Panel builders need a three-pole AC contactor to start and stop small three-phase motors from a distance. It sits in a closed indoor control cabinet, in a row of devices spaced 45 mm apart. Overload and short-circuit protection are separate units.

The control circuit needs one normally open and one normally closed auxiliary contact. They hold the contactor in across a start button and lock out a reversing partner, so they must never be closed together. An electrician must see from the front whether the contactor is on, but must not be able to push it on with a finger. It should be able to take an overload relay and add-on contact blocks, whose interfaces may be set with this design.

It is a volume product, bought largely on price. Cost matters a great deal, after safety.

| Item | Target or limit |
|---|---|
| Yearly volume | 300,000 |
| Standard | IEC 60947-4-1 |
| Motor duty | 4 kW, 400 V, 50 Hz, 9 A AC-3; makes 90 A, breaks 72 A; carries 20 A continuously |
| Auxiliary contacts | 10 A continuously |
| Control supply | 380 V, 50 Hz; closes at 85% voltage; at most 80 VA closing, 10 VA held |
| Insulation | 690 V, 6 kV impulse |
| Touch protection | IP20 |
| Every terminal | screw clamp for two copper wires of 1 to 4 mm², solid or stranded; 0.8 Nm; 60 N wire pull |
| Size | at most 45 wide, 85 high, 95 mm deep |
| Mass | at most 400 g |
| Mounting | TH35 rail, 7.5 or 15 mm deep, without tools; or two M4 screws, 35 mm apart across and 60 to 70 mm along |
| Rail grip | holds against a 20 N downward tug; releases at 40 N or less |
| Shock | 10 g for 11 ms must not close an open contact |

---

**What pulls against what**

Two demands fight over one spring. Shock asks for a strong return spring; closing at 85% voltage asks for a weak one. The 45 mm width fights the insulation: three poles side by side leave little air between live parts. The rail grip has a floor of 20 N and a ceiling of 40 N, so the latch spring has to land between them.

**Three layers, because 45 mm allows nothing else**

The coil's flanges measure 37.2 x 30.2 mm, and three poles at 14 mm pitch take 42 mm. Side by side they need 79 mm of width. With the coil below the poles, the 70.5 mm height becomes 101 mm, over the limit of 85. So the magnet goes against the panel and the poles in front of it.

Two auxiliary ways of 10.5 mm beside the poles would make 63 mm, so they take a third layer with the coil terminals. This tier is shorter: its caps end 26.4 mm from the middle, which leaves the main screws, 30 mm out, open to a driver. The stack is 85.7 mm deep.

**Two breaks per pole**

A contact with one break, driven straight by the magnet, needs 7 mm of opening to match two gaps of 3.5 mm. With 1.5 mm of overtravel, its stroke is 8.5 mm instead of 5. Closing power grows roughly with the magnet's gap, so 68 VA would become about 116 VA, over the limit. It would also need a flexible braid in each pole.

I use a copper bridge that lands on two fixed brass contacts. Its neck is 5 x 1.2 mm: 20 A / 6 mm² = 3.3 A/mm². Silver-nickel tips take the arc. Each main spring presses with 2.6 N at first touch and 3.9 N after the overtravel, which also takes up wear.

The auxiliary bridges ride on the same carrier. The closed one opens after 1.5 mm and the open one closes after 3.5 mm, so for 2 mm both are open.

**A magnet that closes, holds and lets go**

Two E-shaped stacks of 33 sheets, 0.5 mm thick, face each other. With 7,400 turns the peak flux is 380 / (4.44 x 50 x 7,400) = 0.23 mWb. Over a middle leg of 10 x 16.5 mm that is 1.4 T.

The outer poles meet and stop the stroke. The fixed middle leg is ground 0.2 mm lower, so that remanence cannot hold the armature. A copper ring round part of each outer pole delays some of the flux, so the pull never falls to zero and the magnet does not chatter. The fixed core hangs on a cross pin in two rubber pads, 0.4 mm clear of the base, and the pads take the blow.

The return spring gives 10.2 mm x 0.41 N/mm = 4.2 N at rest. The normally closed contact's spring takes back 1.6 N, which leaves 2.6 N. I estimate the magnet's pull at 85% voltage as 3.5 N with a cold coil, so there is little room for a stronger spring.

**Walls where there is no air**

At their barbs, the main contact plates of neighbouring poles are only 3 mm apart. A 6 kV impulse needs 5.5 mm through air, so the path has to go round walls. The housing has a barrier between poles, and each terminal shroud adds a baffle that stands between double walls.

The carrier carries a screen that is the floor of the arc chambers. Its fins overlap the phase barriers by about 6 mm when open and still by about 1 mm when closed. Gas leaves backward, past the screen and through vents in the base.

**Terminals that stay together**

One M3.5 screw and washer design serves all twelve terminals. A wire lies on each side of the screw, and the washer's turned-down edges keep it there. Extruded collars give 3.5 to 3.8 turns of thread in plates of only 1 and 1.2 mm; about 3 of them hold on a solid 4 mm² wire, and 2.5 on a stranded one until it flattens. A tongue splits each wire entry in two, so that no finger reaches the plate.

The coil terminals are at the front and the coil is at the back. Loose leads would have to be joined inside a closing box. Instead, two sleeved brass strips run down inside one side wall and plug into spring clips on the bobbin as the halves close.

**Hanging on the rail**

A fixed hook takes the rail's lower lip and a sprung latch the upper one. A latch pulled with a screwdriver would break the no-tools rule; here the whole contactor is pushed down. The spring has 6.7 N/mm and is compressed 2.2 mm at rest. The rail lifts the latch 0.6 mm, which clamps it with 19 N. To free the hook takes 1.8 mm more: 4.6 x 6.7 = 31 N, and about 33 N on the deep rail. Two slotted ears at opposite corners take the M4 screws.

**Materials and processes for 300,000 a year**

- **Housings, base and shrouds:** injection-moulded PA6-GF30 V0, with 0.5° draft and slides for the side openings. Caps and front cover are unfilled PA6 V0, the shield clear PC.
- **Carrier, push-piece and bobbin:** moulded PBT-GF30 V0. The latch is acetal, because its pawls must bend to snap in.
- **Contacts, strips, bridges, clips, washers and rings:** progressive-die or multi-slide stampings.
- **Cores:** stamped, riveted, then ground on the pole faces.
- **Screws and rivets:** cold-headed. Tips are pressed and sintered, pads compression-moulded.
- **Bought:** an ISO 8752 spring pin, an ISO 8742 grooved pin and heat-shrink sleeve.

**Two halves and one press**

1. Weld the tips, rivet the cores, stake washers to screws and clips to the bobbin, and wind the coil.
2. Load bridges and springs into carrier and push-piece; pin the armature to the carrier.
3. Slide the carrier into the power housing and snap on the push-piece. Add main contacts, screws, shrouds, coil strips and auxiliary housing.
4. Press in the auxiliary contacts, the normally closed pair with the carrier let back 2.5 mm; add screws and caps.
5. Fit latch, core, coil and return spring into the base.
6. Press the halves together, then slide on the cover and clip on the shield.

**Check against the brief**

- **Size:** 45 x 77 x 85.7 mm against 45 x 85 x 95; height and depth are met. The width leaves nothing for moulding tolerance, so the parts must be drawn narrower by that much.
- **Mass:** not shown yet; about 330 g against 400 g is an estimate, usual for this frame. To be summed from the parts' volumes and weighed.
- **Volume:** the processes suit it. **Cost:** not costed.
- **Mounting:** met on both rails. The slots take screws 60 to 70 mm apart, but the front of the contactor overhangs their heads, so the driver has to come in at a slant; to be tested.
- **Relay and add-on blocks:** slits, side sockets and front tenons are provided; the mating units are still to be designed and tested.
- **Rail grip:** met by calculation; 31 to 33 N releases it, about 3 N of which is its own weight. Friction is to be tested. A hard downward pull on the wires also frees it, which the 40 N limit allows; where such pulls are likely, use the screws.
- **Held and closing power:** 380 V x 0.023 A = 8.7 VA held and 68 VA closing; both currents are estimates, to be tested.
- **Closing at 85% voltage:** not met yet; cold, the margin is under 1 N at the start, and a warm coil misses by my sum. Its wire has a resistance of 1,800 Ω, and the open coil an impedance of 380² / 68 = 2,100 Ω; 60 K warmer, the pull falls to about 2.5 N against 2.6 N. Before release it needs thicker wire within the 80 VA, and a sum for the 14 N where the main contacts touch.
- **Shock:** to be tested; I estimate 2.2 mm of movement in the 3.5 mm gap.
- **Auxiliary contacts never closed together:** met; 2 mm between them.
- **Indication and finger guard:** met; in a window under the clear shield, the blue push-piece stands 1.9 mm behind the shield when off and 6.9 mm when on.
- **Motor duty, 20 A and 10 A heating, insulation, 0.8 Nm and 60 N at the terminals, IEC 60947-4-1:** to be tested.
- **Wire sizes:** met. Stranded 4 mm² is about 2.7 mm thick and lies beside the 3.5 mm screw, so it reaches 1.75 + 2.7 = 4.45 mm from the screw's middle. In the front tier, half-entries of 2.9 mm would end at 4.1 mm and take it only at a slight slant. The caps therefore open them right up to the 0.9 mm partitions between the ways: (10.5 - 0.9 - 2.4 for the tongue) / 2 = 3.6 mm each, which ends at 4.8 mm.
- **IP20:** to be tested. The tightest place is a fully undone coil screw, which I estimate stays only 0.3 mm from the test finger.

Worn contacts are not replaceable; the whole unit is changed.

design.py (build123d, millimetres) builds the pieces and their assembly, and ends with product, the parts list, where each made piece names the folder of its shop programs. Its other words: bodies: what moves as one, the first standing still; joins: how the copies of a body hold; joints: a tree, each at 0 in the pose drawn; after: joints that move first; flexible: thin and springy; stops: copies that meet at the end of a range; couples: gears, screws, belts and cables; followers: pushed along until they touch; springs: their two ends; order: each copy with the way it comes from, and how far; show: about six seconds of the product at work; stands: false if it is held, hung or bolted down; mounted: what a wall, door or bench holds; in_place: wound, tied or threaded where it sits; limbs: a latch, tab or flap that bends as part of its piece; yearly: how many are made in a year; spec: the ratings, loads, sizes and flows of such a product; tools: tool points with their payload; harnesses: wires and cables with their ends, holds and runs, cut to length. Part 1 of 2:

FILE: design.py
"""Three-pole AC contactor, 9 A, 45 mm frame, with one NO and one NC auxiliary contact and a 380 V coil.

Pieces are drawn lying on their backs: x across, y up the panel, z out of it.
The mouldings share one datum, the middle of the mounting face.
"""
from math import cos, radians, sin

from build123d import *


# Moulding
WALL, SKIN, THIN, DRAFT = 1.5, 1.3, 1.2, 0.5
PLAY, FIT, BARB = 0.25, 0.1, 0.5
SLACK = 0.2  # under a catch, so that it closes within the tolerances
RIDGE = 0.2  # what the draft adds where two slides meet
ROUND = 0.6

# Outside
WIDTH, HEIGHT, OVER_EARS = 45, 70.5, 77
SIDE, END, INSIDE = WIDTH / 2, HEIGHT / 2, 21.25
RAIL_Z, PLATE_Z, FLANGE_Z, STEP_Z, SEAM_Z, BODY_Z, TIER_Z, COVER_Z = 5, 6.5, 32, 35.6, 41, 61, 77, 84.5
CROWN_R, BULGE = 170, 1.5  # all three fronts are bowed across the width
STEP_Y, NOTCH_W, NOTCH_Z = 29.7, 5, 47

# Base
PLATE_Y, PLATE_CROWN, NICK_Y, DECK_Z = 32.5, 36.5, -25.3, FLANGE_Z + WALL
FIXING_X, FIXING_Y, FIXING_D, FIXING_L, EAR_W = 17.5, 32.4, 4.7, 9.4, 9.3  # two M4 screws on 35 x 60 to 70
CUP_X, CUP_Y, CUP_CROWN, BAY_X, BAY_Y = 13, 29.5, 31.2, 20.5, 16
VENT_X, VENT_Z = 17, (17.5, 27.3)
KEYWAY_X, KEYWAY_Y = 19, (22.3, 26.5)  # notches for side blocks
TONGUE_X, TONGUE_Y, TONGUE_Z, SNAP_Y, SNAP_Z = (19.9, 21.1), 15, 48.5, (6.5, 11), (44.5, 46.5)
TAB_W = 14
CORING = [((-21, -13.6), (21.7, 31)), ((13.6, 21), (21.7, 26.2)), ((-21, -13.6), (-26.2, -19.2)), ((13.6, 21), (-31, -19.2)),
          ((-12.1, -WALL / 2), (-33.3, -19.2)), ((WALL / 2, 12.1), (-33.3, -19.2))]

# Rail foot for IEC 60715 TH35 x 7.5 and TH35 x 15: 35 over the lips, which are 1 and 1.5 thick
RAIL_Y, LIP_Z, HOOK_Y, HOOK_T, RAMP_Y, RECESS_Y = 17.6, RAIL_Z - 1.7, 15.7, 0.8, 18.3, 20.2
WEDGE_Y = (17.1, 18)  # the roots of both slots slant, and press either lip onto the floor
LATCH_GRIP = 0.6  # the rail lifts the latch so far off its pawls, and is clamped with 19 N
LATCH_X, LATCH_Z, LATCH_TOP, LATCH_TRAVEL, LATCH_SEAT = 9.3, 2.9, 33, 3, 20
GUIDE_X, GUIDE_H, GUIDE_R = (7.8, 12.2), 3.7, 1.7
LATCH_GUIDE = (GUIDE_X, (RAIL_Y, OVER_EARS / 2), (LATCH_Z - GUIDE_H / 2, LATCH_Z + GUIDE_H / 2))
PAWL_X, PAWL_Y, PAWL_Z, PAWL_T = (4.4, 6.9), (18.8, 25.3), 5.9, 1.3

# Magnet: 33 laminations, 17 thick with their coating
LAMINATION, STACK = 0.5, 17
CORE_L, YOKE, MIDDLE_LEG, OUTER_LEG = 44, 5, 10, 6.5
CORE_Z, CORE_H, ARMATURE_H = 6.9, 15, 16.7
GAP, WIPE, AIR_GAP = 3.5, 1.5, 0.2
STROKE = GAP + WIPE
ARMATURE_Z = CORE_Z + CORE_H + STROKE + ARMATURE_H
PIN_D, PIN_Z, CORE_PIN_L, ARMATURE_PIN_L = 3, YOKE / 2, 24, 24
RIVET_D, RIVET_HEAD, RIVET_H = 2, 3.4, 0.4
RIVETS = [((CORE_L - OUTER_LEG) / 2, 9.5), ((OUTER_LEG - CORE_L) / 2, 9.5), (0, 8.5)]
RING_T, RING_BAR, SHADED, RING_SINK = 1.2, 1.3, 3.6, 1.6
RING_HOLE = (STACK + 2 * PLAY, SHADED + FIT)
RING = [size + 2 * RING_BAR for size in RING_HOLE]
PAD_X, PAD_W, PAD_SQUEEZE = (STACK / 2, 13.5), 9, 0.4

# Coil: 68 VA closing; at 85% of its voltage it pulls the open armature with 3.5 N
COIL_VOLTS, COIL_AMPS, COIL_TURNS, COIL_WIRE = 380, 0.023, 7400, 0.09
BOBBIN_Z, WINDING_Z, SPRING_Z, FLANGE_X, FLANGE_Y, FLANGE_R = (12.3, 28.4), (13.4, 25.6), 26.8, 18.6, 15.1, 9.4
BORE = (STACK + 1, MIDDLE_LEG + 1)
RIVET_WAY = (STACK + 2 * RIVET_H + 0.9, RIVET_HEAD + 1.2)
TUBE, TUBE_R, BUILD = (RIVET_WAY[0] + 1.6, BORE[1] + 2), 1, 8
WINDING_ROOM = ((0, FLANGE_X), HEIGHT, (WINDING_Z[0] - RIDGE, WINDING_Z[1] + RIDGE))
COIL_ROOM = (2 * (FLANGE_X + 0.3), 2 * (FLANGE_Y + 0.4), (PLATE_Z, DECK_Z))
ARM_X, ARM_Y, LEAD_X, LEAD_Y = (12.8, 17.4), (9, 13.7, 22), 15.1, (TUBE[1] + THIN) / 2
START_GROOVE = (WINDING_Z[1] - 0.5, WINDING_Z[1] + 0.45)
STOP_X, STOP_Y, STOP_Z = (17, 19.6), (0.8, 5.8), 38.1
TAG_X, TAG_Z, TAG_T, TAG_W, TAG_R = (14.1, 20.8), 34.8, 0.3, 2.4, 0.6
TAG_FREE, FLARE_W, FLARE_L, FLARE_ANGLE = 4, 2, 1.1, 35  # each jaw is bent TAG_FREE degrees further than it sits
STUD_X, STUD_D, STUD_RIM, STUD_H = 15.3, 1.7, 0.4, 0.6

# Terminals: M3.5 x 0.6 screw clamps for two wires of 1 to 4 mm2, IEC 60947-1; three threads hold on the thickest
SCREW_D, SCREW_PITCH, SCREW_L, NECK_D, NECK_L, HEAD_D, HEAD_H = 3.5, 0.6, 7, 2.9, 1.5, 6.2, 2.2
THREAD_L, POINT_D, SEAT_D, SEAT_H = 5.2, 2.7, 4.4, 0.2
HEAD_R, CROSS, CROSS_W, CROSS_DEPTH, CROSS_CONE, SLOT_DEPTH = 1, 3.9, 1, 1.6, (3, 1.6), 0.8  # for a PH2 driver, ISO 4757
WASHER, WASHER_T, WASHER_HOLE = (5.8, 6.6), 1, 3.6  # its flat middle
WASHER_R, EDGE_L, EDGE_ANGLE = 0.5, 1.1, 20  # its turned-down edges
WASHER_H = WASHER_T + WASHER_R * (1 - cos(radians(EDGE_ANGLE))) + EDGE_L * sin(radians(EDGE_ANGLE))
DRIVER_D, CLAMP_OPEN, COLLAR_H, PLATE_END = 6.7, 3.7, 1.1, (3.6, 3.4)
CLAMP_H = THREAD_L + 0.3  # the screw runs out of its thread before the washer meets the finger guard
GUARD_W, GUARD_GAP = 2.4, 1.2  # a tongue before each screw parts the entry into two that no finger enters
PINCH, BITE = 0.05, 0.2  # a fixed contact is thicker than its slot, and its barbs cut into both sides

# Main poles
POLES, MAIN_Y, MAIN_Z = (-14, 0, 14), 30, 46.5
BARRIER_X = POLES[2] / 2
MAIN_T, MAIN_ARM, MAIN_WING, MAIN_STOP, MAIN_NECK = 1.2, 7, 10.6, 25.3, 5
MAIN_TIP_D, MAIN_TIP_H, MAIN_TIP_Y = 4.5, 0.8, 8.5
BRIDGE_Z = MAIN_Z + 2 * MAIN_TIP_H + GAP
ROOF_Z, ROOF_Y, SEAT_Z = BODY_Z - WALL, MAIN_STOP, MAIN_Z - MAIN_T
COLLAR_Z, SHANK_HOLE = SEAT_Z - COLLAR_H - FIT, 3.7
BLOCK_Y, FLOOR_Z, CHAMBER, SLOT_W = (24, END - WALL), COLLAR_Z - WALL, 9.4, 1.4
BARRIER_W, PILLAR_W, PILLAR_Y, BAFFLE_Y = 1.7, 4.4, 32.7, 29.7
SHROUD_W, ENTRY_W, ENTRY_H, LEAD_IN, RELAY_SLITS = 42.2, 9.8, 3.5, 0.3, (-11, 17)
SHROUD_GROOVE = ((BARRIER_X - SLOT_W / 2, BARRIER_X + SLOT_W / 2), (END - WALL, END), (SEAM_Z + 1.5, ROOF_Z + 0.5))
DUCT_X, DUCT_W = 19.2, 3
HOOK_SPAN = (19.4, 20.6)

# Auxiliary tier
TIER_X, TIER_Y, CAP_Y, CAP_ROOT, CAP_WALL = 22, 13, (23.2, 25.4), 26.4, 0.8
AUX_PITCH, AUX_Y, AUX_Z = 10.5, 19.2, 67.2
NO_X, NC_X, COIL_X = WAYS = [AUX_PITCH * k for k in (-0.5, 0.5, 1.5)]
AUX_T, AUX_ARM, AUX_WING, AUX_STOP, AUX_NECK, AUX_BRIDGE_T = 1, 4.6, 8.9, 7, 3.4, 0.8
PARTITIONS, POST_W, COMB_Y, GRIP_Y = (-AUX_PITCH, 0, AUX_PITCH), 1.6, (9.4, 11.4), 14.8
WEB_T, CHEEK_X = 0.9, 18.3
AUX_ENTRY, FUNNEL_W, FUNNEL_Z, CAP_NOTCH_Z = (AUX_PITCH - WEB_T, 4), 8.2, 66.5, 72  # the entries open right up to the partitions
AUX_TIP_D, AUX_TIP_H, AUX_TIP_Y = 3, 0.5, 6.5
NO_Z, NC_Z = AUX_Z + 2 * AUX_TIP_H + GAP, AUX_Z - AUX_T - 2 * AUX_TIP_H
LEG_X, LEG_W, LEG_R, LEG_Z, LEG_POINT, RELIEF_X = 19.8, 1.8, 0.8, DECK_Z + 0.5, (0.6, 1.2), 3.1
COIL_PLATE, TAIL_W, TAIL_L, TAIL_STUD = (8.4, 6.6), 6.8, 13.7, 2.2
TAIL_X, TAIL_END = (TAIL_W - COIL_PLATE[0]) / 2, TAIL_L + 2.3
SLEEVE_L, SLEEVE_T, SLEEVE_GRIP = 26, 0.2, 0.04
SEAM_LIP = ((19.7, 20.8), (TIER_Y - 1, 15.6), (BODY_Z, 74))
CLIP_X, CLIP_W, CLIP_T, SHROUD_CLIP, CAP_CLIP, WEB_Z = 14, 3.4, 1.1, 10, 5.5, (64, 75)
SIDE_SLOT, SIDE_SLOT_Z, PRISE_Z = 8.8, (70.5, 74.3, 76), 66

# Carrier
BAR, CARRIER_X, PUSH_X, CATCH_Z = 6, 19.6, 9, 53
TRAY_Z, TOWER_X = ARMATURE_Z + THIN, MAIN_ARM / 2 + 1.4
SKIRT_Z = ARMATURE_Z - YOKE
TRAY = (STACK + 0.4, CORE_L + 2 * PLAY, (SKIRT_Z, ARMATURE_Z))
TRAY_X, TRAY_Y, SCREEN_X, EYE_X, EYE_W = 10, CORE_L / 2 + 1.4, 17.8, ARMATURE_PIN_L / 2 + 0.4, 8
FIN_X, FIN_Z = (4.7, 5.8), CATCH_Z - 1.8
SOCKET = ((CARRIER_X - 2, CARRIER_X), 3, (NOTCH_Z - THIN, NOTCH_Z))
PRONG_X, PRONG_Z = (2.4, 5.9), 82.6
MAIN_PEG, AUX_PEG, TIP_CROWN = (3.2, 0.7), (2, 0.4), 15

# Cover and shield
COVER_X, COVER_Y, WINDOW = 21.85, 14.5, (18, 5.4)
TENON_X, TENON_Y, TENON_Z = (9.6, 10.9, 12.1), (7, 12), 78.4
CHANNEL_W = 2 * TENON_X[2] + 0.7
NAME_X, NAME_Y, LABEL_Y, SEAL_HOLE, SEAL_D = (-18, 20.5), 10.2, -5.8, (10.2, -9.6), 1.4
DETENT_X, DETENT_W, DETENT_T, BEAD_W, BEAD_H = (11.3, 19.6), 3, 1, 1.8, 0.4
RELEASE_X, RELEASE_Z = (-18.5, -15), (78.2, 80.4)
SHIELD_Y, SHIELD_Z, SHIELD_T = (-13.2, 2.6), 80, 1.2
SHIELD_X, PRISE_Y, BEADS = SIDE - SHIELD_T, (-12, -9), [(-12.5, -9), (-1.6, 1.9)]

# Springs: wire, outside diameter, active coils, free length, fitted length
RETURN_SPRING = (1, 24, 2, 22, SKIRT_Z - SPRING_Z)
MAIN_SPRING = (0.4, 4.6, 4, 8, 5)
NO_SPRING = (0.3, 3.2, 6, 6.3, 5)
NC_SPRING = (*NO_SPRING[:4], NO_SPRING[4] - WIPE)
LATCH_SPRING = (0.7, 4, 10, 15.2, LATCH_TOP - LATCH_SEAT)

FRONT, BACK, UP, DOWN, RIGHT, LEFT = (0, 0, 1), (0, 0, -1), (0, 1, 0), (0, -1, 0), (1, 0, 0), (-1, 0, 0)
SIDES, ENDS, CORNERS = [Plane.YZ], [Plane.XZ], [Plane.YZ, Plane.XZ]
STANDING = (Align.CENTER, Align.CENTER, Align.MIN)
CUT = Mode.SUBTRACT


# Features. A span is (from, to), or one size about the middle.

def span(size, middle=0):
    return size if isinstance(size, tuple) else (middle - size / 2, middle + size / 2)


def feature(sketch, plane, depth, draft=0, mirrors=(), mode=Mode.ADD):
    """Extrudes a sketch from a plane, drafts its walls, and mirrors it."""
    solids = extrude(sketch, depth, dir=FRONT, mode=Mode.PRIVATE).solids()
    if draft:
        solids = [solid.draft(solid.faces().sort_by(Axis.Z)[1:-1], Plane.XY, draft) for solid in solids]
    solids = [plane * solid for solid in solids]
    for about in mirrors:
        solids += [solid.mirror(about) for solid in solids]
    add(solids, mode=mode)


def pad(x, y, z, way=None, mirrors=(), r=0, draft=DRAFT, mode=Mode.ADD):
    """A rectangular boss that narrows along `way`, or has no draft without one."""
    low, high = (Vector(corner) for corner in zip(span(x), span(y), span(z)))
    size, along = high - low, Vector(way or FRONT)
    depth = abs(size.dot(along))
    plane = Plane((low + high - along * depth) / 2, z_dir=along)
    with BuildSketch(mode=Mode.PRIVATE) as outline:
        Rectangle(abs(size.dot(plane.x_dir)), abs(size.dot(plane.y_dir)))
        if r:
            fillet(outline.vertices(), r)
    feature(outline.sketch, plane, depth, draft if way else 0, mirrors, mode)


def pocket(*sizes, **words):
    pad(*sizes, **words, mode=CUT)


def rib(axis, reach, points, mirrors=(), mode=Mode.ADD):
    """A section of (y, z), (x, z) or (x, y) points, run along the axis X, Y or Z."""
    start, stop = span(reach)
    plane = {"X": Plane.YZ.offset(start), "Y": Plane.XZ.offset(-stop), "Z": Plane.XY.offset(start)}[axis]
    with BuildSketch(mode=Mode.PRIVATE) as section:
        Polygon(*points, align=None)
    feature(section.sketch, plane, stop - start, 0, mirrors, mode)


def backward(z):
    """A sketch plane that extrudes toward the panel; its x runs to the left."""
    return Plane((0, 0, z), x_dir=LEFT, z_dir=BACK)


def barrel(x, y, crown):
    """A rectangle with bowed ends."""
    with BuildSketch(mode=Mode.PRIVATE) as outline:
        with BuildLine():
            for s in (1, -1):
                ThreePointArc((s * x, s * y), (0, s * crown), (-s * x, s * y))
                Line((-s * x, s * y), (-s * x, -s * y))
        make_face()
    return outline.sketch


def bent_edge(start, heading, thickness, radius, angle, length):
    """The section of a strip whose middle runs on from `start`, bends to the right and ends in a straight."""
    with BuildSketch(mode=Mode.PRIVATE) as section:
        with BuildLine():
            bend = JernArc(start, heading, radius + thickness / 2, -angle)
            Line(bend @ 1, bend @ 1 + (bend % 1) * length)
        trace(line_width=thickness)
    return section.sketch


def bow(z, mode=Mode.INTERSECT):
    """Trims to the bowed front whose crest is at z."""
    with Locations((0, 0, z - CROWN_R)):
        Cylinder(CROWN_R, OVER_EARS, rotation=(90, 0, 0), mode=mode)


def driver_wells(xs, y, z, outside):
    """Tubes that guide the screwdriver and stop the clamp washers."""
    with BuildSketch(mode=Mode.PRIVATE) as tubes, Locations([(-x, y) for x in xs]):
        Circle(outside / 2)
    with BuildSketch(mode=Mode.PRIVATE) as holes, Locations([(-x, y) for x in xs]):
        Circle(DRIVER_D / 2)
    feature(tubes.sketch, backward(z[1]), z[1] - z[0], DRAFT)
    feature(holes.sketch, backward(z[1]), z[1] - z[0] + FIT, DRAFT, mode=CUT)


def entry(x, width, y, z, height, way=None):
    """A wire entry over a terminal plate at z, with the tongue that keeps fingers out."""
    pocket(span(GUARD_W + 1, x), y, (z - FIT, z + GUARD_GAP), way)
    for s in (1, -1):
        pocket(span((width - GUARD_W) / 2, x + s * (width + GUARD_W) / 4), y, (z - FIT, z + height), way)


def clips(y, z, length):
    """Two snap arms that run in from y under a wall at z."""
    catch = y - length
    rib("X", span(CLIP_W, CLIP_X), [(y + 2.3, z - CLIP_T), (y + 2.3, z + 1), (y + FIT, z + 1), (y + FIT, z), (catch, z), (catch, z + BARB),
                                    (catch - 0.4, z + BARB), (catch - 1.8, z - 0.3), (catch - 1.8, z - CLIP_T)], SIDES)


def studs(diameter, grip, staked):
    """Studs that are heat-staked over a strip."""
    head = diameter + 2 * STUD_RIM
    Cylinder(diameter / 2, grip + STUD_H * (1 if staked else (head / diameter) ** 2), align=STANDING)
    if staked:
        with Locations((0, 0, grip)):
            Cylinder(head / 2, STUD_H, align=STANDING)


def dovetail(z, play, mirrors=(), mode=Mode.ADD):
    """The tab by which a shroud keys into the base."""
    x, inner = TAB_W / 2 + play, END - THIN - play
    rib("Z", z, [(-x - 0.7, inner), (x + 0.7, inner), (x, END), (-x, END)], mirrors, mode)


# Housings

def make_base():
    with BuildPart() as base:
        # back plate with two fixing ears, and the flange that carries the power housing
        with BuildSketch(mode=Mode.PRIVATE) as plate:
            add(barrel(SIDE, PLATE_Y, PLATE_CROWN))
            fillet(plate.vertices(), 2)
        feature(plate.sketch, backward(PLATE_Z + RIDGE), PLATE_Z + RIDGE, DRAFT)
        for s in (1, -1):
            pad(span(EAR_W, s * (SIDE - EAR_W / 2)), span(OVER_EARS / 2, s * OVER_EARS / 4), (0, PLATE_Z + RIDGE), BACK, r=3)
            pocket(span(FIXING_D, s * FIXING_X), span(FIXING_L, s * FIXING_Y), (0, PLATE_Z + RIDGE), FRONT, r=FIXING_D / 2 - FIT)
        pad(WIDTH, HEIGHT, (FLANGE_Z - RIDGE, SEAM_Z), FRONT, r=ROUND)
        pocket((0, SIDE), 2 * HEIGHT, (PLATE_Z, FLANGE_Z), LEFT, SIDES)
        pocket(WIDTH, (STEP_Y, END + 1), (STEP_Z, SEAM_Z), BACK, ENDS)
        pocket((INSIDE, SIDE + 1), (STEP_Y, END + 1), (STEP_Z, SEAM_Z), BACK, CORNERS)
        pocket((SIDE - 0.5, SIDE), HEIGHT, (SEAM_Z - 0.3, SEAM_Z), None, SIDES)
        # cross-shaped cup for core and coil
        feature(barrel(CUP_X, CUP_Y, CUP_CROWN), Plane.XY.offset(PLATE_Z), FLANGE_Z - PLATE_Z)
        with BuildPart() as bay:
            pad((0, BAY_X), 2 * (BAY_Y + FIT), (PLATE_Z - 1, FLANGE_Z + 1), RIGHT, SIDES)
            fillet([edge for edge in bay.edges().filter_by(Axis.Z) if abs(edge.center().X) > CUP_X], 1)
        pocket(2 * INSIDE, 2 * (END - 2.5), (DECK_Z, SEAM_Z), BACK, r=ROUND)
        feature(barrel(CUP_X - WALL, CUP_Y - WALL, CUP_CROWN - WALL), backward(DECK_Z), DECK_Z - PLATE_Z, DRAFT, mode=CUT)
        pocket(2 * (BAY_X - WALL), 2 * (BAY_Y - WALL), (PLATE_Z, DECK_Z), BACK)
        pocket(*COIL_ROOM, BACK, r=FLANGE_R)
        pocket((VENT_X, SIDE), (BAY_Y - WALL - PLAY, BAY_Y + 1), VENT_Z, LEFT, CORNERS)
        pad((KEYWAY_X - THIN, INSIDE + PLAY), (KEYWAY_Y[0] - THIN, KEYWAY_Y[1] + THIN), (DECK_Z, STEP_Z + THIN), FRONT, CORNERS)
        pocket((KEYWAY_X, SIDE), KEYWAY_Y, (FLANGE_Z - 1, STEP_Z), LEFT, CORNERS)
        # pockets for the core's rubber pads
        pad((PAD_X[0] + 0.5, PAD_X[1] + WALL), PAD_W + 2 * WALL, (PLATE_Z, BOBBIN_Z[0] - 2 * PLAY), FRONT, SIDES)
        pocket(2 * (PAD_X[1] + FIT), PAD_W + 2 * FIT, (PLATE_Z, BOBBIN_Z[0]), BACK)
        # tongues that snap into the power housing
        pad((TONGUE_X[0], INSIDE + PLAY), 2 * TONGUE_Y, (DECK_Z, SEAM_Z), FRONT, SIDES)
        pad((TONGUE_X[0] + FIT, TONGUE_X[1]), (NOTCH_W / 2, TONGUE_Y - FIT), (SEAM_Z, TONGUE_Z), FRONT, CORNERS)
        pocket(TONGUE_X, (SNAP_Y[0] - PLAY, SNAP_Y[1] + PLAY), (SNAP_Z[0] - PLAY, SNAP_Z[1]), None, CORNERS)
        # rail recess with the fixed hook and its ramp below
        pocket(WIDTH + 1, 2 * RAIL_Y + FIT, (0, RAIL_Z), FRONT)
        pocket(WIDTH + 1, (RAIL_Y - FIT, RECESS_Y), (0, RAIL_Z + RIDGE), FRONT)
        root, floor = WEDGE_Y
        pad(WIDTH - 2 * FIT, (-RAIL_Y - FIT, -HOOK_Y), (0, RAIL_Z - 0.4))
        rib("X", WIDTH + 1, [(-RAMP_Y, 0), (-HOOK_Y, 0), (-HOOK_Y, LIP_Z - HOOK_T)], mode=CUT)
        with BuildSketch(mode=Mode.PRIVATE) as slot:
            Polygon((-root - FIT, LIP_Z - RIDGE), (1 - HOOK_Y, LIP_Z - RIDGE), (1 - HOOK_Y, RAIL_Z), (-floor - PLAY, RAIL_Z), align=None)
        feature(slot.sketch.mirror(Plane.YZ), Plane((SIDE, 0, 0), x_dir=DOWN, z_dir=LEFT), SIDE, DRAFT, SIDES, CUT)
        # latch pocket, its two guides and the recesses for its pawls
        pocket(2 * LATCH_X, (RAIL_Y, LATCH_TOP + 0.03), (0, RAIL_Z + RIDGE), FRONT)
        pocket(*LATCH_GUIDE, DOWN, SIDES, r=GUIDE_R)
        recess = (PAWL_Y[1], PAWL_Y[1] + LATCH_TRAVEL + WALL)
        pad((PAWL_X[0] - WALL, PAWL_X[1] + WALL), (recess[0] - THIN, recess[1]), (PLATE_Z, PAWL_Z + SKIN), FRONT, SIDES)
        pocket((PAWL_X[0] - PLAY, PAWL_X[1] + PLAY), recess, (RAIL_Z, PAWL_Z + SLACK), None, SIDES)
        # coring of the back plate
        for x, y in CORING:
            pocket(x, y, (0, RAIL_Z - PLAY), FRONT, r=ROUND)
        pocket((BAY_X, SIDE), span(THIN, NICK_Y), (0, 1))
        dovetail((FLANGE_Z - 1, STEP_Z), FIT, ENDS, CUT)
    return base.part


def make_rail_latch():
    top, back, face = LATCH_TOP - LATCH_TRAVEL, LATCH_Z - GUIDE_H / 2 + 0.35, RAIL_Z - FIT
    with BuildPart() as latch:
        with BuildSketch(Plane.XZ.offset(-top)), Locations((0, LATCH_Z)):
            SlotOverall(2 * GUIDE_X[1] - 0.7, GUIDE_H - 0.7)
        extrude(amount=top - RECESS_Y)
        # the lip has a lead-in on both sides
        lip, root, floor = (y - LATCH_GRIP for y in (HOOK_Y, *WEDGE_Y))
        rib("X", 2 * (LATCH_X - PLAY), [(root, back), (top, back), (top, face), (floor, face), (root, LIP_Z), (lip + BARB, LIP_Z),
                                        (lip, LIP_Z - BARB), (lip, LIP_Z - HOOK_T)])
        pocket((PAWL_X[0] - 1, PAWL_X[1] + 1), (PAWL_Y[0], top - 1.4), (0, RAIL_Z), FRONT, SIDES)
        root, catch = PAWL_Y
        rib("X", PAWL_X, [(root - 1, face - PAWL_T), (catch + 1.7, face - PAWL_T), (catch + 1.7, face), (catch + 0.4, PAWL_Z), (catch, PAWL_Z),
                          (catch, face), (root - 1, face)], SIDES)
        pocket(LATCH_SPRING[1] + 0.6, (LATCH_SEAT, top + 1), (0, RAIL_Z))
        with Locations(Plane((0, LATCH_SEAT, LATCH_Z), z_dir=UP)):
            Cylinder(1.15, 8, align=STANDING)
    return latch.part


def make_power_housing(staked=True):
    with BuildPart() as housing:
        pad(WIDTH, HEIGHT, (STEP_Z + PLAY, BODY_Z), FRONT)
        fillet(housing.faces().sort_by(Axis.Z)[-1].edges().filter_by(Axis.Y), 0.5)
        pocket(2 * INSIDE, 2 * BLOCK_Y[0], (STEP_Z, ROOF_Z), FRONT)
        pocket(2 * INSIDE, OVER_EARS, (STEP_Z, FLOOR_Z), FRONT)
        pocket(WIDTH + 1, 2 * (STEP_Y + PLAY), (STEP_Z, SEAM_Z + SLACK), FRONT)
        pocket(WIDTH + 1, NOTCH_W, (SEAM_Z, NOTCH_Z), FRONT)
        # seats for the shrouds
        pocket(2 * (INSIDE - FIT), (BLOCK_Y[1], END), (STEP_Z, BODY_Z), None, ENDS)
        pocket(2 * (INSIDE - FIT), (ROOF_Y, END), (ROOF_Z - RIDGE, BODY_Z + 1), DOWN, ENDS)
        # phase barriers, carrier guides with the bobbin's stops, and the ducts of the coil strips
        pad(span(BARRIER_W, BARRIER_X), (BAR / 2 + PLAY, BLOCK_Y[0] + 1), (TRAY_Z + 0.3, ROOF_Z), BACK, CORNERS)
        pad(span(WALL, BARRIER_X), (BLOCK_Y[0] + 0.5, BLOCK_Y[1] - FIT), (STEP_Z + PLAY, FLOOR_Z), BACK, CORNERS)
        pad(span(PILLAR_W - 0.6, BARRIER_X), (BLOCK_Y[0] + 0.5, BLOCK_Y[1] - FIT), (FLOOR_Z - THIN, FLOOR_Z), BACK, CORNERS)
        guide, guide_end = CARRIER_X - 1.4, TONGUE_Z + 2 * PLAY
        pad((guide, INSIDE + PLAY), 2 * STOP_Y[1], (guide_end, ROOF_Z), BACK, SIDES)
        pad((guide + FIT, TONGUE_X[0] - FIT), (BAR / 2 + 0.4, STOP_Y[1] - FIT), (STOP_Z, guide_end), BACK, CORNERS)
        pocket(2 * (CARRIER_X + PLAY + FIT), BAR + 2 * (PLAY + FIT), (NOTCH_Z, ROOF_Z), FRONT)
        pad((DUCT_X - 1.1, INSIDE + PLAY), (AUX_Y - 3.2, BLOCK_Y[0] + 0.4), (SEAM_Z, ROOF_Z), BACK, ENDS)
        middle = (SEAM_Z + BODY_Z) / 2
        pocket((DUCT_X, INSIDE - FIT), span(DUCT_W, AUX_Y), (middle, BODY_Z), BACK, ENDS)
        pocket((DUCT_X, INSIDE - FIT), span(DUCT_W, AUX_Y), (SEAM_Z, middle), FRONT, ENDS)
        # aprons close the arc chambers round the carrier's screen, and a sleeve parts them from the NC spring
        pad(2 * (INSIDE - 0.4), (BLOCK_Y[0], MAIN_STOP), (ARMATURE_Z - STROKE, FLOOR_Z), BACK, ENDS)
        pad(2 * BARRIER_X, (BAR / 2 + PLAY, BAR / 2 + WALL), (ROOF_Z - STROKE, ROOF_Z), BACK, ENDS)
        # terminal chambers with grooves for the fixed contacts; only arm and tip pass the back wall, which stops the wires
        wall = (BLOCK_Y[0] - 0.4, MAIN_STOP)
        pocket(span(CLIP_W + 2 * PLAY, CLIP_X), wall, (ROOF_Z - CLIP_T - BARB - SLACK, ROOF_Z), None, CORNERS)
        for x in POLES:
            pocket(span(CHAMBER, x), (MAIN_STOP, END), (SEAT_Z - RIDGE, ROOF_Z + FIT), DOWN, ENDS)
            pocket(span(MAIN_WING, x), (MAIN_STOP, END), (SEAT_Z, MAIN_Z - PINCH), None, ENDS)
            pocket(span(MAIN_ARM + FIT, x), wall, (SEAT_Z, MAIN_Z - PINCH), None, ENDS)
            pocket(span(MAIN_TIP_D + 2 * FIT, x), wall, (SEAT_Z, MAIN_Z + MAIN_TIP_H + FIT), None, ENDS)
            pocket(span(5.2, x), (MAIN_Y - 2.6, END), (COLLAR_Z, SEAT_Z), None, ENDS)
            # the screw's shank pins its contact against the pull of a wire
            with Locations((x, MAIN_Y, FLOOR_Z), (x, -MAIN_Y, FLOOR_Z)):
                Cylinder(SHANK_HOLE / 2, WALL, align=STANDING, mode=CUT)
        # the shrouds' baffles lie between double walls
        pocket(span(THIN + 0.4, BARRIER_X), (MAIN_STOP, END), (FLOOR_Z, BODY_Z), DOWN, CORNERS)
        pocket(span(PILLAR_W + 0.6, BARRIER_X), (PILLAR_Y - SLACK, END), (STEP_Z, BODY_Z), None, CORNERS)
        pocket((INSIDE - FIT - SLOT_W, INSIDE - FIT), (MAIN_STOP, END), (MAIN_Z + WALL, ROOF_Z - WALL), DOWN, CORNERS)
        # bosses that pin the auxiliary screws and seat the coil terminals
        for x in WAYS:
            with BuildSketch(mode=Mode.PRIVATE) as boss, Locations((x, AUX_Y)):
                Circle(SHANK_HOLE / 2 + SKIN)
            height = AUX_Z - AUX_T - COLLAR_H - BODY_Z - (0 if x == COIL_X else FIT)
            feature(boss.sketch, Plane.XY.offset(BODY_Z), height, DRAFT, ENDS)
            with Locations((x, AUX_Y, BODY_Z), (x, -AUX_Y, BODY_Z)):
                Cylinder(SHANK_HOLE / 2, height, align=STANDING, mode=CUT)
        # posts for the coil strips' tails and combs for the partitions take the screws' torque
        x, y = COIL_X + TAIL_X, AUX_Y - TAIL_L
        pad(span(TAIL_W, x), span(TAIL_STUD + 0.6, y), (BODY_Z, AUX_Z - AUX_T), FRONT, ENDS)
        with Locations((x, y, AUX_Z - AUX_T), (x, -y, AUX_Z - AUX_T)):
            studs(TAIL_STUD, AUX_T, staked)
        pad(2 * (AUX_PITCH + 3), COMB_Y, (BODY_Z, BODY_Z + THIN), FRONT, ENDS)
        for x in PARTITIONS:
            pocket(span(WALL, x), COMB_Y, (BODY_Z, BODY_Z + THIN), None, ENDS)
        # windows in the front wall, a recess for the NC bridge, and barbs for the base
        pocket(span(AUX_ARM + 1, NC_X), 2 * COMB_Y[0] - 0.6, (BODY_Z - 0.5, BODY_Z))
        pocket(2 * (PUSH_X + PLAY), BAR + 2 * PLAY, (ROOF_Z, BODY_Z))
        pocket(span(CLIP_W + 2 * PLAY, CLIP_X), (ROOF_Y - SHROUD_CLIP - 2, ROOF_Y - SHROUD_CLIP + FIT), (ROOF_Z, BODY_Z), None, CORNERS)
        rib("Y", SNAP_Y, [(INSIDE + PLAY, SNAP_Z[0] - 0.4), (INSIDE + PLAY, SNAP_Z[1]), (TONGUE_X[1] - BARB, SNAP_Z[1]),
                          (TONGUE_X[1] - BARB, SNAP_Z[1] - 0.6)], CORNERS)
        pocket((HOOK_SPAN[0] - FIT, INSIDE + FIT), (SNAP_Y[0] - PLAY, SNAP_Y[1] + PLAY), (SNAP_Z[1], BODY_Z), BACK, CORNERS)
    return housing.part


def shroud():
    """What the upper and the lower terminal shroud have in common."""
    front = BODY_Z + BULGE
    with BuildPart(mode=Mode.PRIVATE) as room:
        pad(WIDTH, (0, END - THIN), (STEP_Z + PLAY, front), FRONT)
        bow(front - 1.85)
    with BuildPart() as part:
        pad(SHROUD_W, (ROOF_Y - FIT, END), (STEP_Z + PLAY, front + 1), FRONT)
        add(room.part, mode=CUT)
        dovetail((FLANGE_Z, STEP_Z + PLAY), 0)
        clips(ROOF_Y, ROOF_Z, SHROUD_CLIP)
        driver_wells(POLES, MAIN_Y, (MAIN_Z + CLAMP_H, front + 1), CHAMBER - 0.6)
        # between the poles a grooved pillar carries a baffle that lengthens the creepage path
        pad(span(PILLAR_W, BARRIER_X), (PILLAR_Y, END - 0.8), (SEAM_Z, front), BACK, SIDES)
        pad(span(THIN, BARRIER_X), (BAFFLE_Y, PILLAR_Y + 0.5), (FLOOR_Z + 0.3, front), BACK, SIDES)
        bow(front)
        for x in POLES:  # wire entries with their lead-ins
            entry(x, ENTRY_W, (END - 1.45, END), MAIN_Z, ENTRY_H, DOWN)
            pocket(span(ENTRY_W + 1.2, x), (END - LEAD_IN, END), (MAIN_Z - 0.6, MAIN_Z + ENTRY_H + 0.5), DOWN, draft=30)
            pocket(span(8, x), (END - LEAD_IN, END), (MAIN_Z + 3, MAIN_Z + 8), DOWN, draft=30)
        pocket(*SHROUD_GROOVE, None, SIDES)
    return part.part


def make_upper_shroud():
    with BuildPart() as part:
        add(shroud())
        pocket(span(4, BARRIER_X), (END - 0.7, END), span(1, ROOF_Z))
    return part.part


def make_lower_shroud():
    with BuildPart() as part:
        add(shroud())
        for x in RELAY_SLITS:  # slits for the hooks of an overload relay
            pocket(span(THIN, x), (END - WALL, END), (STEP_Z + 2, MAIN_Z - 2.5))
    return part.part


def make_aux_housing():
    ceiling, seat, inside = TIER_Z - WALL, AUX_Z - AUX_T, TIER_X - THIN
    with BuildPart() as housing:
        pad(2 * TIER_X, 2 * TIER_Y, (BODY_Z, TIER_Z), FRONT)
        pocket(2 * inside, 2 * (TIER_Y - THIN), (BODY_Z, ceiling), FRONT)
        # the end walls stop the wires, and come down on the coil strips to hold them
        way = AUX_PITCH + 0.3
        for x, z in (((-inside, -way), ceiling), ((way, inside), AUX_Z), ((CHEEK_X - RIDGE, inside), ceiling)):
            pocket(x, HEIGHT, (BODY_Z, z), FRONT)
        pad((AUX_PITCH, CHEEK_X - RIDGE), (TIER_Y - 1, GRIP_Y), (AUX_Z, AUX_Z + 2), None, ENDS)
        pocket(span(CLIP_W + 2 * PLAY, CLIP_X), HEIGHT, (ceiling - CLIP_T - BARB - SLACK, ceiling))
        # partitions
        for x in PARTITIONS:
            pad(span(WALL, x), 2 * (TIER_Y - RIDGE), (BODY_Z, ceiling), BACK)
            pad(span(THIN, x), (TIER_Y - 1, CAP_Y[0] - PLAY), (BODY_Z + FIT, WEB_Z[1] + RIDGE), UP, ENDS)
        for x in (0, AUX_PITCH):
            pad(span(WEB_T, x), (CAP_Y[0] - PLAY, CAP_Y[1] - RIDGE), WEB_Z, UP, ENDS)
        # each fixed contact lies on a shelf and is driven through a slot of the end wall up to two posts
        for x in (NO_X, NC_X):
            for s in (1, -1):
                pad(span(POST_W, x + s * (AUX_PITCH - POST_W) / 2), (AUX_STOP - 2.5, AUX_STOP), (BODY_Z, ceiling), BACK, ENDS)
            pad(span(AUX_PITCH, x), (TIER_Y - 1, CAP_Y[0] - 1), (seat - THIN, seat), None, ENDS)
            pad(span(AUX_PITCH, x), (TIER_Y - 1, GRIP_Y), (seat, AUX_Z + 2), None, ENDS)
            pocket(span(4.8, x), (AUX_Y - 2.4, CAP_Y[0]), (seat - THIN, seat), None, ENDS)
            pocket(span(AUX_WING, x), (TIER_Y - 2, GRIP_Y), (seat, AUX_Z - PINCH), None, ENDS)
        pocket(span(AUX_TIP_D + 2 * FIT, NO_X), (TIER_Y - 2, GRIP_Y), (seat, AUX_Z + AUX_TIP_H + FIT), None, ENDS)
        pocket(span(AUX_TIP_D + 2 * FIT, NC_X), (TIER_Y - 2, AUX_Y), (seat - THIN, seat), None, ENDS)
        # a collar and two ribs guide the push-piece through all its stroke
        pad(2 * AUX_PITCH, BAR + 3.4, (NO_Z + AUX_BRIDGE_T + 0.4, ceiling), BACK)
        pad((PUSH_X, AUX_PITCH), BAR / 2, (BODY_Z, ceiling), BACK, SIDES)
        pocket(2 * (PUSH_X + PLAY + FIT), BAR + 2 * (PLAY + FIT), (BODY_Z, TIER_Z), FRONT)
        # two spring tongues click behind the cover's ribs; their beads are ramped 30 degrees both ways
        root, end = DETENT_X
        pocket((root, end + 1), DETENT_W + 2, (ceiling, TIER_Z), None, SIDES)
        pad(DETENT_X, DETENT_W, (TIER_Z - DETENT_T, TIER_Z), None, SIDES)
        rib("X", (end - 1, end), [(-BEAD_W / 2, TIER_Z), (BEAD_W / 2, TIER_Z), (0.2, TIER_Z + BEAD_H), (-0.2, TIER_Z + BEAD_H)], SIDES)
        # hooks for the power housing and windows for the caps' clips
        (inner, outer), catch = HOOK_SPAN, ROOF_Z - SLACK
        pad((inner - FIT, inside + PLAY), (SNAP_Y[0] - FIT, TIER_Y - RIDGE), (BODY_Z, ceiling), BACK, CORNERS)
        rib("Y", SNAP_Y, [(outer, catch - 2), (outer, BODY_Z), (inner, BODY_Z), (inner, catch), (inner - BARB - FIT, catch),
                          (inner - BARB - FIT, catch - 0.5), (inner + 0.3, catch - 2)], CORNERS)
        pocket(span(CLIP_W + 2 * PLAY, CLIP_X), (TIER_Y - CAP_CLIP - 2, TIER_Y - CAP_CLIP + FIT), (ceiling, TIER_Z), None, CORNERS)
        # lips that cover the caps' seams beside the coil terminals
        pad(*SEAM_LIP, UP, ENDS)
        # tenons for the cover or a front block
        post, groove, lip = TENON_X
        rib("Y", TENON_Y, [(post, TIER_Z), (groove, TIER_Z), (groove, TENON_Z), (lip, TENON_Z), (lip, TENON_Z + THIN), (post, TENON_Z + THIN)], CORNERS)
        # side slots and prising notches
        pocket((inside - 1, TIER_X), SIDE_SLOT, SIDE_SLOT_Z[:2], None, SIDES)
        pocket((TIER_X - LEAD_IN, TIER_X), SIDE_SLOT, SIDE_SLOT_Z[1:], None, SIDES)
        pocket((inside, TIER_X), (TIER_Y - 1, TIER_Y), span(SLOT_W, PRISE_Z), None, CORNERS)
    return housing.part


def make_upper_cap():
    inner, outer = CAP_Y
    with BuildPart(mode=Mode.PRIVATE) as room:
        pad(2 * (TIER_X - CAP_WALL), (0, inner), (BODY_Z, TIER_Z), FRONT)
        bow(TIER_Z - SKIN)
    with BuildPart() as cap:
        pad(2 * TIER_X, (TIER_Y + FIT, CAP_ROOT), (BODY_Z, TIER_Z + 1), FRONT)
        rib("X", WIDTH, [(CAP_ROOT, BODY_Z + 2.3), (CAP_ROOT, TIER_Z + 1), (outer - 0.12, TIER_Z + 1), (outer, BODY_Z + 5)], mode=CUT)
        add(room.part, mode=CUT)
        clips(TIER_Y, TIER_Z - WALL, CAP_CLIP)
        driver_wells(WAYS, AUX_Y, (AUX_Z + CLAMP_H, TIER_Z + 1), 8.8)
        bow(TIER_Z)
        bow(BODY_Z + BULGE, CUT)
        for x in WAYS:  # wire entries
            pocket(span(FUNNEL_W, x), (outer - 1.1, outer), (FUNNEL_Z, WEB_Z[1]), DOWN, draft=10)
            entry(x, AUX_ENTRY[0], (inner - PLAY, CAP_ROOT), AUX_Z, AUX_ENTRY[1])
        for x in (0, AUX_PITCH):  # slots for the partitions
            pocket(span(WEB_T + 2 * FIT, x), (inner - PLAY, CAP_ROOT), (WEB_Z[0] - FIT, WEB_Z[1] + FIT))
        pocket((TIER_X - SKIN, TIER_X), (outer - 1.1, outer), (CAP_NOTCH_Z, TIER_Z))
    return cap.part


def make_lower_cap():
    return make_upper_cap().mirror(Plane.XZ)


def make_front_cover():
    _, groove, lip = TENON_X
    with BuildPart(mode=Mode.PRIVATE) as room:
        pad((lip + WALL, COVER_X - 2.1), 2 * (TIER_Y + FIT), (TIER_Z, COVER_Z), FRONT, SIDES)
        bow(COVER_Z - SKIN)
        pocket(WIDTH, (-BEAD_W / 2 - 1, -BEAD_W / 2), (TIER_Z, COVER_Z), BACK)  # leaves two ribs for the detent
        pad(CHANNEL_W, (-COVER_Y, TENON_Y[1]), (TIER_Z - 1, COVER_Z - WALL), UP)
    with BuildPart() as cover:
        pad(2 * COVER_X, 2 * COVER_Y, (TIER_Z, COVER_Z + 1), FRONT, r=0.8)
        bow(COVER_Z)
        fillet(cover.faces().sort_by(Axis.Z)[-1].edges(), 0.6)
        add(room.part, mode=CUT)
        # lips that slide under the tenons
        pad((groove + FIT, lip + 1), (-TENON_Y[1], TENON_Y[1] + 1), (TIER_Z - 1, TENON_Z - FIT), DOWN, SIDES)
        split(bisect_by=Plane.XY.offset(TIER_Z))
        # window, name field, label field, seal hole and a grip for a screwdriver in the lower end
        pocket(RELEASE_X, (-COVER_Y, 1 - TIER_Y), RELEASE_Z)
        pocket(*WINDOW, (COVER_Z - 2, COVER_Z))
        with BuildPart(mode=CUT):
            pad(NAME_X, (WINDOW[1] / 2, NAME_Y), (TIER_Z, COVER_Z))
            bow(COVER_Z - 0.2, CUT)
        with BuildPart(mode=CUT):
            pad(WINDOW[0], (-COVER_Y, LABEL_Y), (TIER_Z, COVER_Z))
            bow(COVER_Z - 0.5, CUT)
        with Locations((*SEAL_HOLE, COVER_Z - 2)):
            Cylinder(SEAL_D / 2, 2, align=STANDING, mode=CUT)
        # seats, grooves and prising notches for the shield
        reach = (SHIELD_Y[0] - FIT, SHIELD_Y[1] + FIT)
        pocket((SHIELD_X, SIDE), reach, (SHIELD_Z - FIT, COVER_Z), None, SIDES)
        pocket((SHIELD_X - BARB, SIDE), reach, (SHIELD_Z - FIT, SHIELD_Z + SHIELD_T + SLACK), None, SIDES)
        pocket((SHIELD_X - BARB, SIDE), PRISE_Y, (SHIELD_Z, COVER_Z), None, SIDES)
    return cover.part


def make_shield():
    root, crest, catch = SHIELD_X + FIT, SHIELD_X - 0.4, SHIELD_Z + SHIELD_T
    with BuildPart(mode=Mode.PRIVATE) as room:
        pad(2 * SHIELD_X + FIT, HEIGHT, (SHIELD_Z, COVER_Z + 1), FRONT)
        bow(COVER_Z)
    with BuildPart() as shield:
        pad(WIDTH, SHIELD_Y, (SHIELD_Z, COVER_Z + 2), FRONT)
        bow(COVER_Z + SHIELD_T)
        fillet(shield.faces().sort_by(Axis.Z)[-1].edges().filter_by(Axis.Y), 0.8)
        add(room.part, mode=CUT)
        for y in BEADS:
            rib("Y", y, [(root, SHIELD_Z), (root, catch), (crest, catch), (crest, catch - 0.5)], SIDES)
    return shield.part


# Moving parts

def bridge_window(x, seat, way, thickness, neck, arm, spring):
    """A window for one bridge and its spring: the bridge goes in at the wide end and drops with its neck into the narrow one."""
    step, end = seat + way * (thickness + WIPE + 0.4), seat + way * (thickness + spring[4])
    half = [(neck / 2 + 0.2, seat), (neck / 2 + 0.2, step), (arm / 2 + 0.2, step), (arm / 2 + 0.2, end)]
    rib("Y", BAR, [(x + u, z) for u, z in half] + [(x - u, z) for u, z in reversed(half)], mode=CUT)
    with Locations((x, 0, end)):
        Cylinder(spring[1] / 2 - spring[0] - 0.2, 1)


def make_carrier():
    with BuildPart() as carrier:
        # tray for the armature; its two eyes take the pin, and seat and centre the return spring
        pad(2 * TRAY_X, 2 * TRAY_Y, (SKIRT_Z, TRAY_Z - 0.5), BACK, r=1)
        pad(2 * EYE_X, EYE_W, (SKIRT_Z, TRAY_Z - 0.5), BACK)
        with BuildSketch(mode=Mode.PRIVATE) as spigot:
            Circle(RETURN_SPRING[1] / 2 - RETURN_SPRING[0] - PLAY)
            Rectangle(WIDTH, EYE_W - 2 * FIT, mode=Mode.INTERSECT)
        feature(spigot.sketch, backward(SKIRT_Z), 1.8, 10)
        pocket(*TRAY[:2], (0, SKIRT_Z))
        with Locations(Plane((0, 0, ARMATURE_Z - PIN_Z), z_dir=RIGHT)):
            Cylinder((PIN_D + FIT) / 2, WIDTH, mode=CUT)
        # the screen is the floor of the three arc chambers; its fins lap the phase barriers through all the stroke
        pad(2 * SCREEN_X, (0, TRAY_Y + 0.2), (ARMATURE_Z - RIDGE, TRAY_Z), UP, ENDS)
        pocket(*TRAY, FRONT)
        pad((FIN_X[0] - RIDGE, FIN_X[1]), (0, TRAY_Y + 0.2), (TRAY_Z - 0.5, FIN_Z), UP, CORNERS)
        # a tower for each pole; the push-piece hooks under the middle one
        pad(2 * CARRIER_X, BAR, (ARMATURE_Z, ROOF_Z))
        groove, root, catch, tower = TOWER_X - 0.7, FIN_Z, CATCH_Z + SLACK, POLES[2] - TOWER_X
        rib("Y", BAR, [(groove, root), (tower, root), (tower, ROOF_Z), (TOWER_X, ROOF_Z), (TOWER_X, catch), (groove, catch)], SIDES, CUT)
        for x in POLES:
            bridge_window(x, BRIDGE_Z, 1, MAIN_T, MAIN_NECK, MAIN_ARM, MAIN_SPRING)
        for x in ((0.6, FIN_X[0] - 0.3), (BARRIER_X + 0.6, SOCKET[0][0] - THIN)):
            pocket(x, (WALL / 2, BAR / 2), (TRAY_Z + 0.5, root - THIN), None, CORNERS)
        pocket(*SOCKET, None, SIDES)  # for the drive pin of a side block
    return carrier.part


def make_push_piece():
    back, front = NC_Z + WIPE - AUX_BRIDGE_T - NO_SPRING[4], NO_Z + AUX_BRIDGE_T + NO_SPRING[4]
    with BuildPart() as piece:
        pad(2 * PUSH_X, BAR, (back - THIN, front + THIN))
        pad(PRONG_X, WINDOW[1], (front, PRONG_Z), None, SIDES)
        pocket(sum(PRONG_X), BAR, (front + THIN, PRONG_Z - SKIN))  # T-slot that pulls the slider of a front block
        # foot and snap legs
        pad(MAIN_ARM, BAR, (ROOF_Z, back))
        rib("Y", BAR, [(TOWER_X + 1, FIN_Z + PLAY), (TOWER_X + 1, back), (TOWER_X, back), (TOWER_X, CATCH_Z), (TOWER_X - BARB, CATCH_Z),
                       (TOWER_X - BARB, CATCH_Z - 0.5), (TOWER_X + 0.3, FIN_Z + PLAY)], SIDES)
        # the NC bridge faces the other way
        bridge_window(NO_X, NO_Z, 1, AUX_BRIDGE_T, AUX_NECK, AUX_ARM, NO_SPRING)
        bridge_window(NC_X, NC_Z + WIPE, -1, AUX_BRIDGE_T, AUX_NECK, AUX_ARM, NO_SPRING)
        pocket((WALL - PUSH_X, -1), (WALL / 2, BAR), (back, NO_Z - WALL), None, ENDS)
        pocket((1, PUSH_X - WALL), (WALL / 2, BAR), (NC_Z + WIPE + WALL, front), None, ENDS)
    return piece.part


# Magnet and coil

def e_core(height, air_gap, rivets):
    """An E of laminations that stands on its yoke."""
    with BuildPart() as core:
        pad(STACK, CORE_L, (0, height))
        chamfer(core.edges().filter_by(Axis.X).group_by(Axis.Z)[0], 1)
        pocket(STACK, (MIDDLE_LEG / 2, CORE_L / 2 - OUTER_LEG), (YOKE, height), None, ENDS)
        pocket(STACK, MIDDLE_LEG, (height - air_gap, height + 1))
        with BuildSketch(Plane.YZ):
            with Locations(rivets):
                Circle((RIVET_D + FIT) / 2)
            with Locations((0, PIN_Z)):
                Circle(PIN_D / 2)
        extrude(amount=STACK, both=True, mode=CUT)
    return core.part


def make_fixed_core(stock=0):
    with BuildPart() as core:
        add(e_core(CORE_H + stock, AIR_GAP, RIVETS))
        shaded = CORE_L / 2 - SHADED
        pocket(STACK, (shaded - RING_BAR - FIT, shaded), (CORE_H - RING_SINK, CORE_H + 1), None, ENDS)
    return core.part


def make_armature(stock=0):
    return e_core(ARMATURE_H + stock, 0, RIVETS[:2])


def make_core_rivet(headed=True):
    with BuildPart() as rivet:
        tail = 0 if headed else RIVET_H * (RIVET_HEAD / RIVET_D) ** 2
        Cylinder(RIVET_D / 2, STACK + tail, align=STANDING)
        with Locations([(0, 0, -RIVET_H)] + [(0, 0, STACK)] * headed):
            Cylinder(RIVET_HEAD / 2, RIVET_H, align=STANDING)
    return rivet.part


def make_shading_ring():
    with BuildPart() as ring:
        with BuildSketch():
            RectangleRounded(*RING, 1)
            Rectangle(*RING_HOLE, mode=CUT)
        extrude(amount=RING_T)
    return ring.part


def make_core_pin():  # ISO 8752, drawn as fitted; it is 3.4 across when free
    with BuildPart() as pin:
        Cylinder(PIN_D / 2, CORE_PIN_L)
        chamfer(pin.edges().filter_by(GeomType.CIRCLE), 0.3)
        Cylinder(PIN_D / 2 - 0.6, CORE_PIN_L, mode=CUT)
        pocket(0.36, (0, PIN_D), CORE_PIN_L)
    return pin.part


def make_armature_pin():  # ISO 8742
    with BuildPart() as pin:
        Cylinder(PIN_D / 2, ARMATURE_PIN_L)  # three grooves swell its middle third to 3.2
        chamfer(pin.edges().filter_by(GeomType.CIRCLE), 0.3)
    return pin.part


def make_core_pad():  # drawn free; base and bobbin each squeeze it by PAD_SQUEEZE
    with BuildPart() as cushion:
        pad(BOBBIN_Z[0] - PLATE_Z + 2 * PAD_SQUEEZE, PAD_W, (0, PAD_X[1] - PAD_X[0]), FRONT, r=1)
        Cylinder(PIN_D / 2, PAD_X[1], align=STANDING, mode=CUT)
    return cushion.part

def make_bobbin(staked=True):
    back, front = BOBBIN_Z
    with BuildPart() as bobbin:
        pad(2 * FLANGE_X, 2 * FLANGE_Y, (back, WINDING_Z[0]), r=FLANGE_R)
        pad(2 * FLANGE_X, 2 * FLANGE_Y, (WINDING_Z[1], front), r=FLANGE_R)
        pad(2 * FLANGE_X, 2 * ARM_Y[1], (WINDING_Z[1], front))
        pocket(*WINDING_ROOM, LEFT, SIDES)
        pad(*TUBE, BOBBIN_Z, r=TUBE_R)
        # the bore has ways for the middle rivet's heads and a lead-in for the armature
        middle = (back + front) / 2
        pocket(*BORE, (back, middle), FRONT)
        pocket(*RIVET_WAY, (back, middle), FRONT)
        pocket(*BORE, (middle, front), BACK)
        pocket(BORE[0] + 0.5, BORE[1] + 0.5, (front - 0.6, front), BACK, draft=30)
        # seat of the return spring, round four lips that guide the armature
        with BuildSketch(Plane.XY.offset(SPRING_Z)):
            Circle(RETURN_SPRING[1] / 2 + PLAY)
            Rectangle(TUBE[0], BORE[1] / 2, mode=CUT)
            Rectangle(BORE[0] / 2, TUBE[1], mode=CUT)
        extrude(amount=front - SPRING_Z, mode=CUT)
        # four posts by which the power housing holds coil and core down on the rubber pads
        pad(STOP_X, STOP_Y, (front, STOP_Z), FRONT, CORNERS)
        rib("Y", 2 * STOP_Y[1], [(FLANGE_X, front), (STOP_X[1], front), (STOP_X[1], TAG_Z), (FLANGE_X, DECK_Z + PLAY)], SIDES, CUT)
        # two arms, each with a channel for an end of the winding and a pocket in which a coil tag lies round a stud
        (root, knee, end), web, under, top = ARM_Y, TAG_X[0] - FIT, DECK_Z + PLAY, TAG_Z + TAG_W
        pad(ARM_X, (root, end), (front, top), FRONT, ENDS)
        pocket((0, FLANGE_X), (knee, end), (front, under), None, ENDS)
        pocket((web, FLANGE_X), (root + THIN, end), (front, under), None, ENDS)
        pocket((web, LEAD_X + 0.8), (root, AUX_Y), (TAG_Z, top), None, ENDS)
        pocket((web, FLANGE_X), span(LEG_W + 2 * TAG_T + FIT, AUX_Y), (TAG_Z, top), None, ENDS)
        with Locations((STUD_X, AUX_Y, TAG_Z), (STUD_X, -AUX_Y, TAG_Z)):
            studs(STUD_D, TAG_W, staked)
        # the ends leave by two notches; the start lies in a groove of the flange, clear of the layers
        pocket((LEAD_X - 0.7, FLANGE_X), span(THIN, LEAD_Y), (WINDING_Z[1], front), None, ENDS)
        pocket((0, FLANGE_X), span(THIN, LEAD_Y), START_GROOVE, LEFT)
    return bobbin.part


def make_winding():
    with BuildPart() as winding:
        with BuildSketch():
            RectangleRounded(TUBE[0] + 2 * BUILD, TUBE[1] + 2 * BUILD, TUBE_R + BUILD)
            RectangleRounded(*TUBE, TUBE_R, mode=CUT)
        extrude(amount=WINDING_Z[1] - WINDING_Z[0])
    return winding.part


def make_coil_tag():
    """A spring clip whose two jaws grip the leg of a coil strip; flared lips lead the leg in."""
    length = TAG_X[1] - TAG_X[0]
    with BuildPart() as tag:
        with BuildSketch(), Locations((length, 0)):
            RectangleRounded(2 * length, LEG_W + 2 * TAG_T, TAG_R + TAG_T)
            RectangleRounded(2 * (length - TAG_T), LEG_W, TAG_R, mode=CUT)
        extrude(amount=TAG_W)
        split(bisect_by=Plane.YZ.offset(length), keep=Keep.BOTTOM)
        flare = bent_edge(((LEG_W + TAG_T) / 2, TAG_W + TAG_T), UP, TAG_T, TAG_R, FLARE_ANGLE, FLARE_L)
        pad((length - FLARE_W, length), span(TAG_T, (LEG_W + TAG_T) / 2), (TAG_W, TAG_W + TAG_T), None, ENDS)
        feature(flare, Plane.YZ.offset(length - FLARE_W), FLARE_W, 0, ENDS)
    return tag.part


# Contacts and terminals

def tapped_collar(thickness):
    """An extruded collar under a terminal plate whose top is at z = 0."""
    with Locations((0, 0, -thickness - COLLAR_H)):
        Cylinder((SCREW_D + thickness) / 2, COLLAR_H, align=STANDING)
    Hole(SCREW_D / 2)


def contact_outline(arm, reach, wing, stop, barb):
    """A terminal plate with barbed wings for the housing's grooves and an arm to the tip."""
    edge, root = wing / 2, wing / 2 - 0.7
    half = [(arm / 2, -reach), (arm / 2, -stop), (edge - PLAY, -stop), (edge + BITE, -barb - BARB), (edge + BITE, -barb), (root, -barb),
            (edge, 1.2 - barb), (edge, 1.5), PLATE_END]
    return half + [(-x, y) for x, y in reversed(half)]


def bridge_outline(arm, neck, tip_y, tip_d):
    end, shoulder = tip_y + tip_d / 2 + 0.5, BAR / 2 + PLAY
    quarter = [(neck / 2, shoulder), (arm / 2, shoulder), (arm / 2, end)]
    half = [(x, -y) for x, y in reversed(quarter)] + quarter
    return half + [(-x, y) for x, y in reversed(half)]
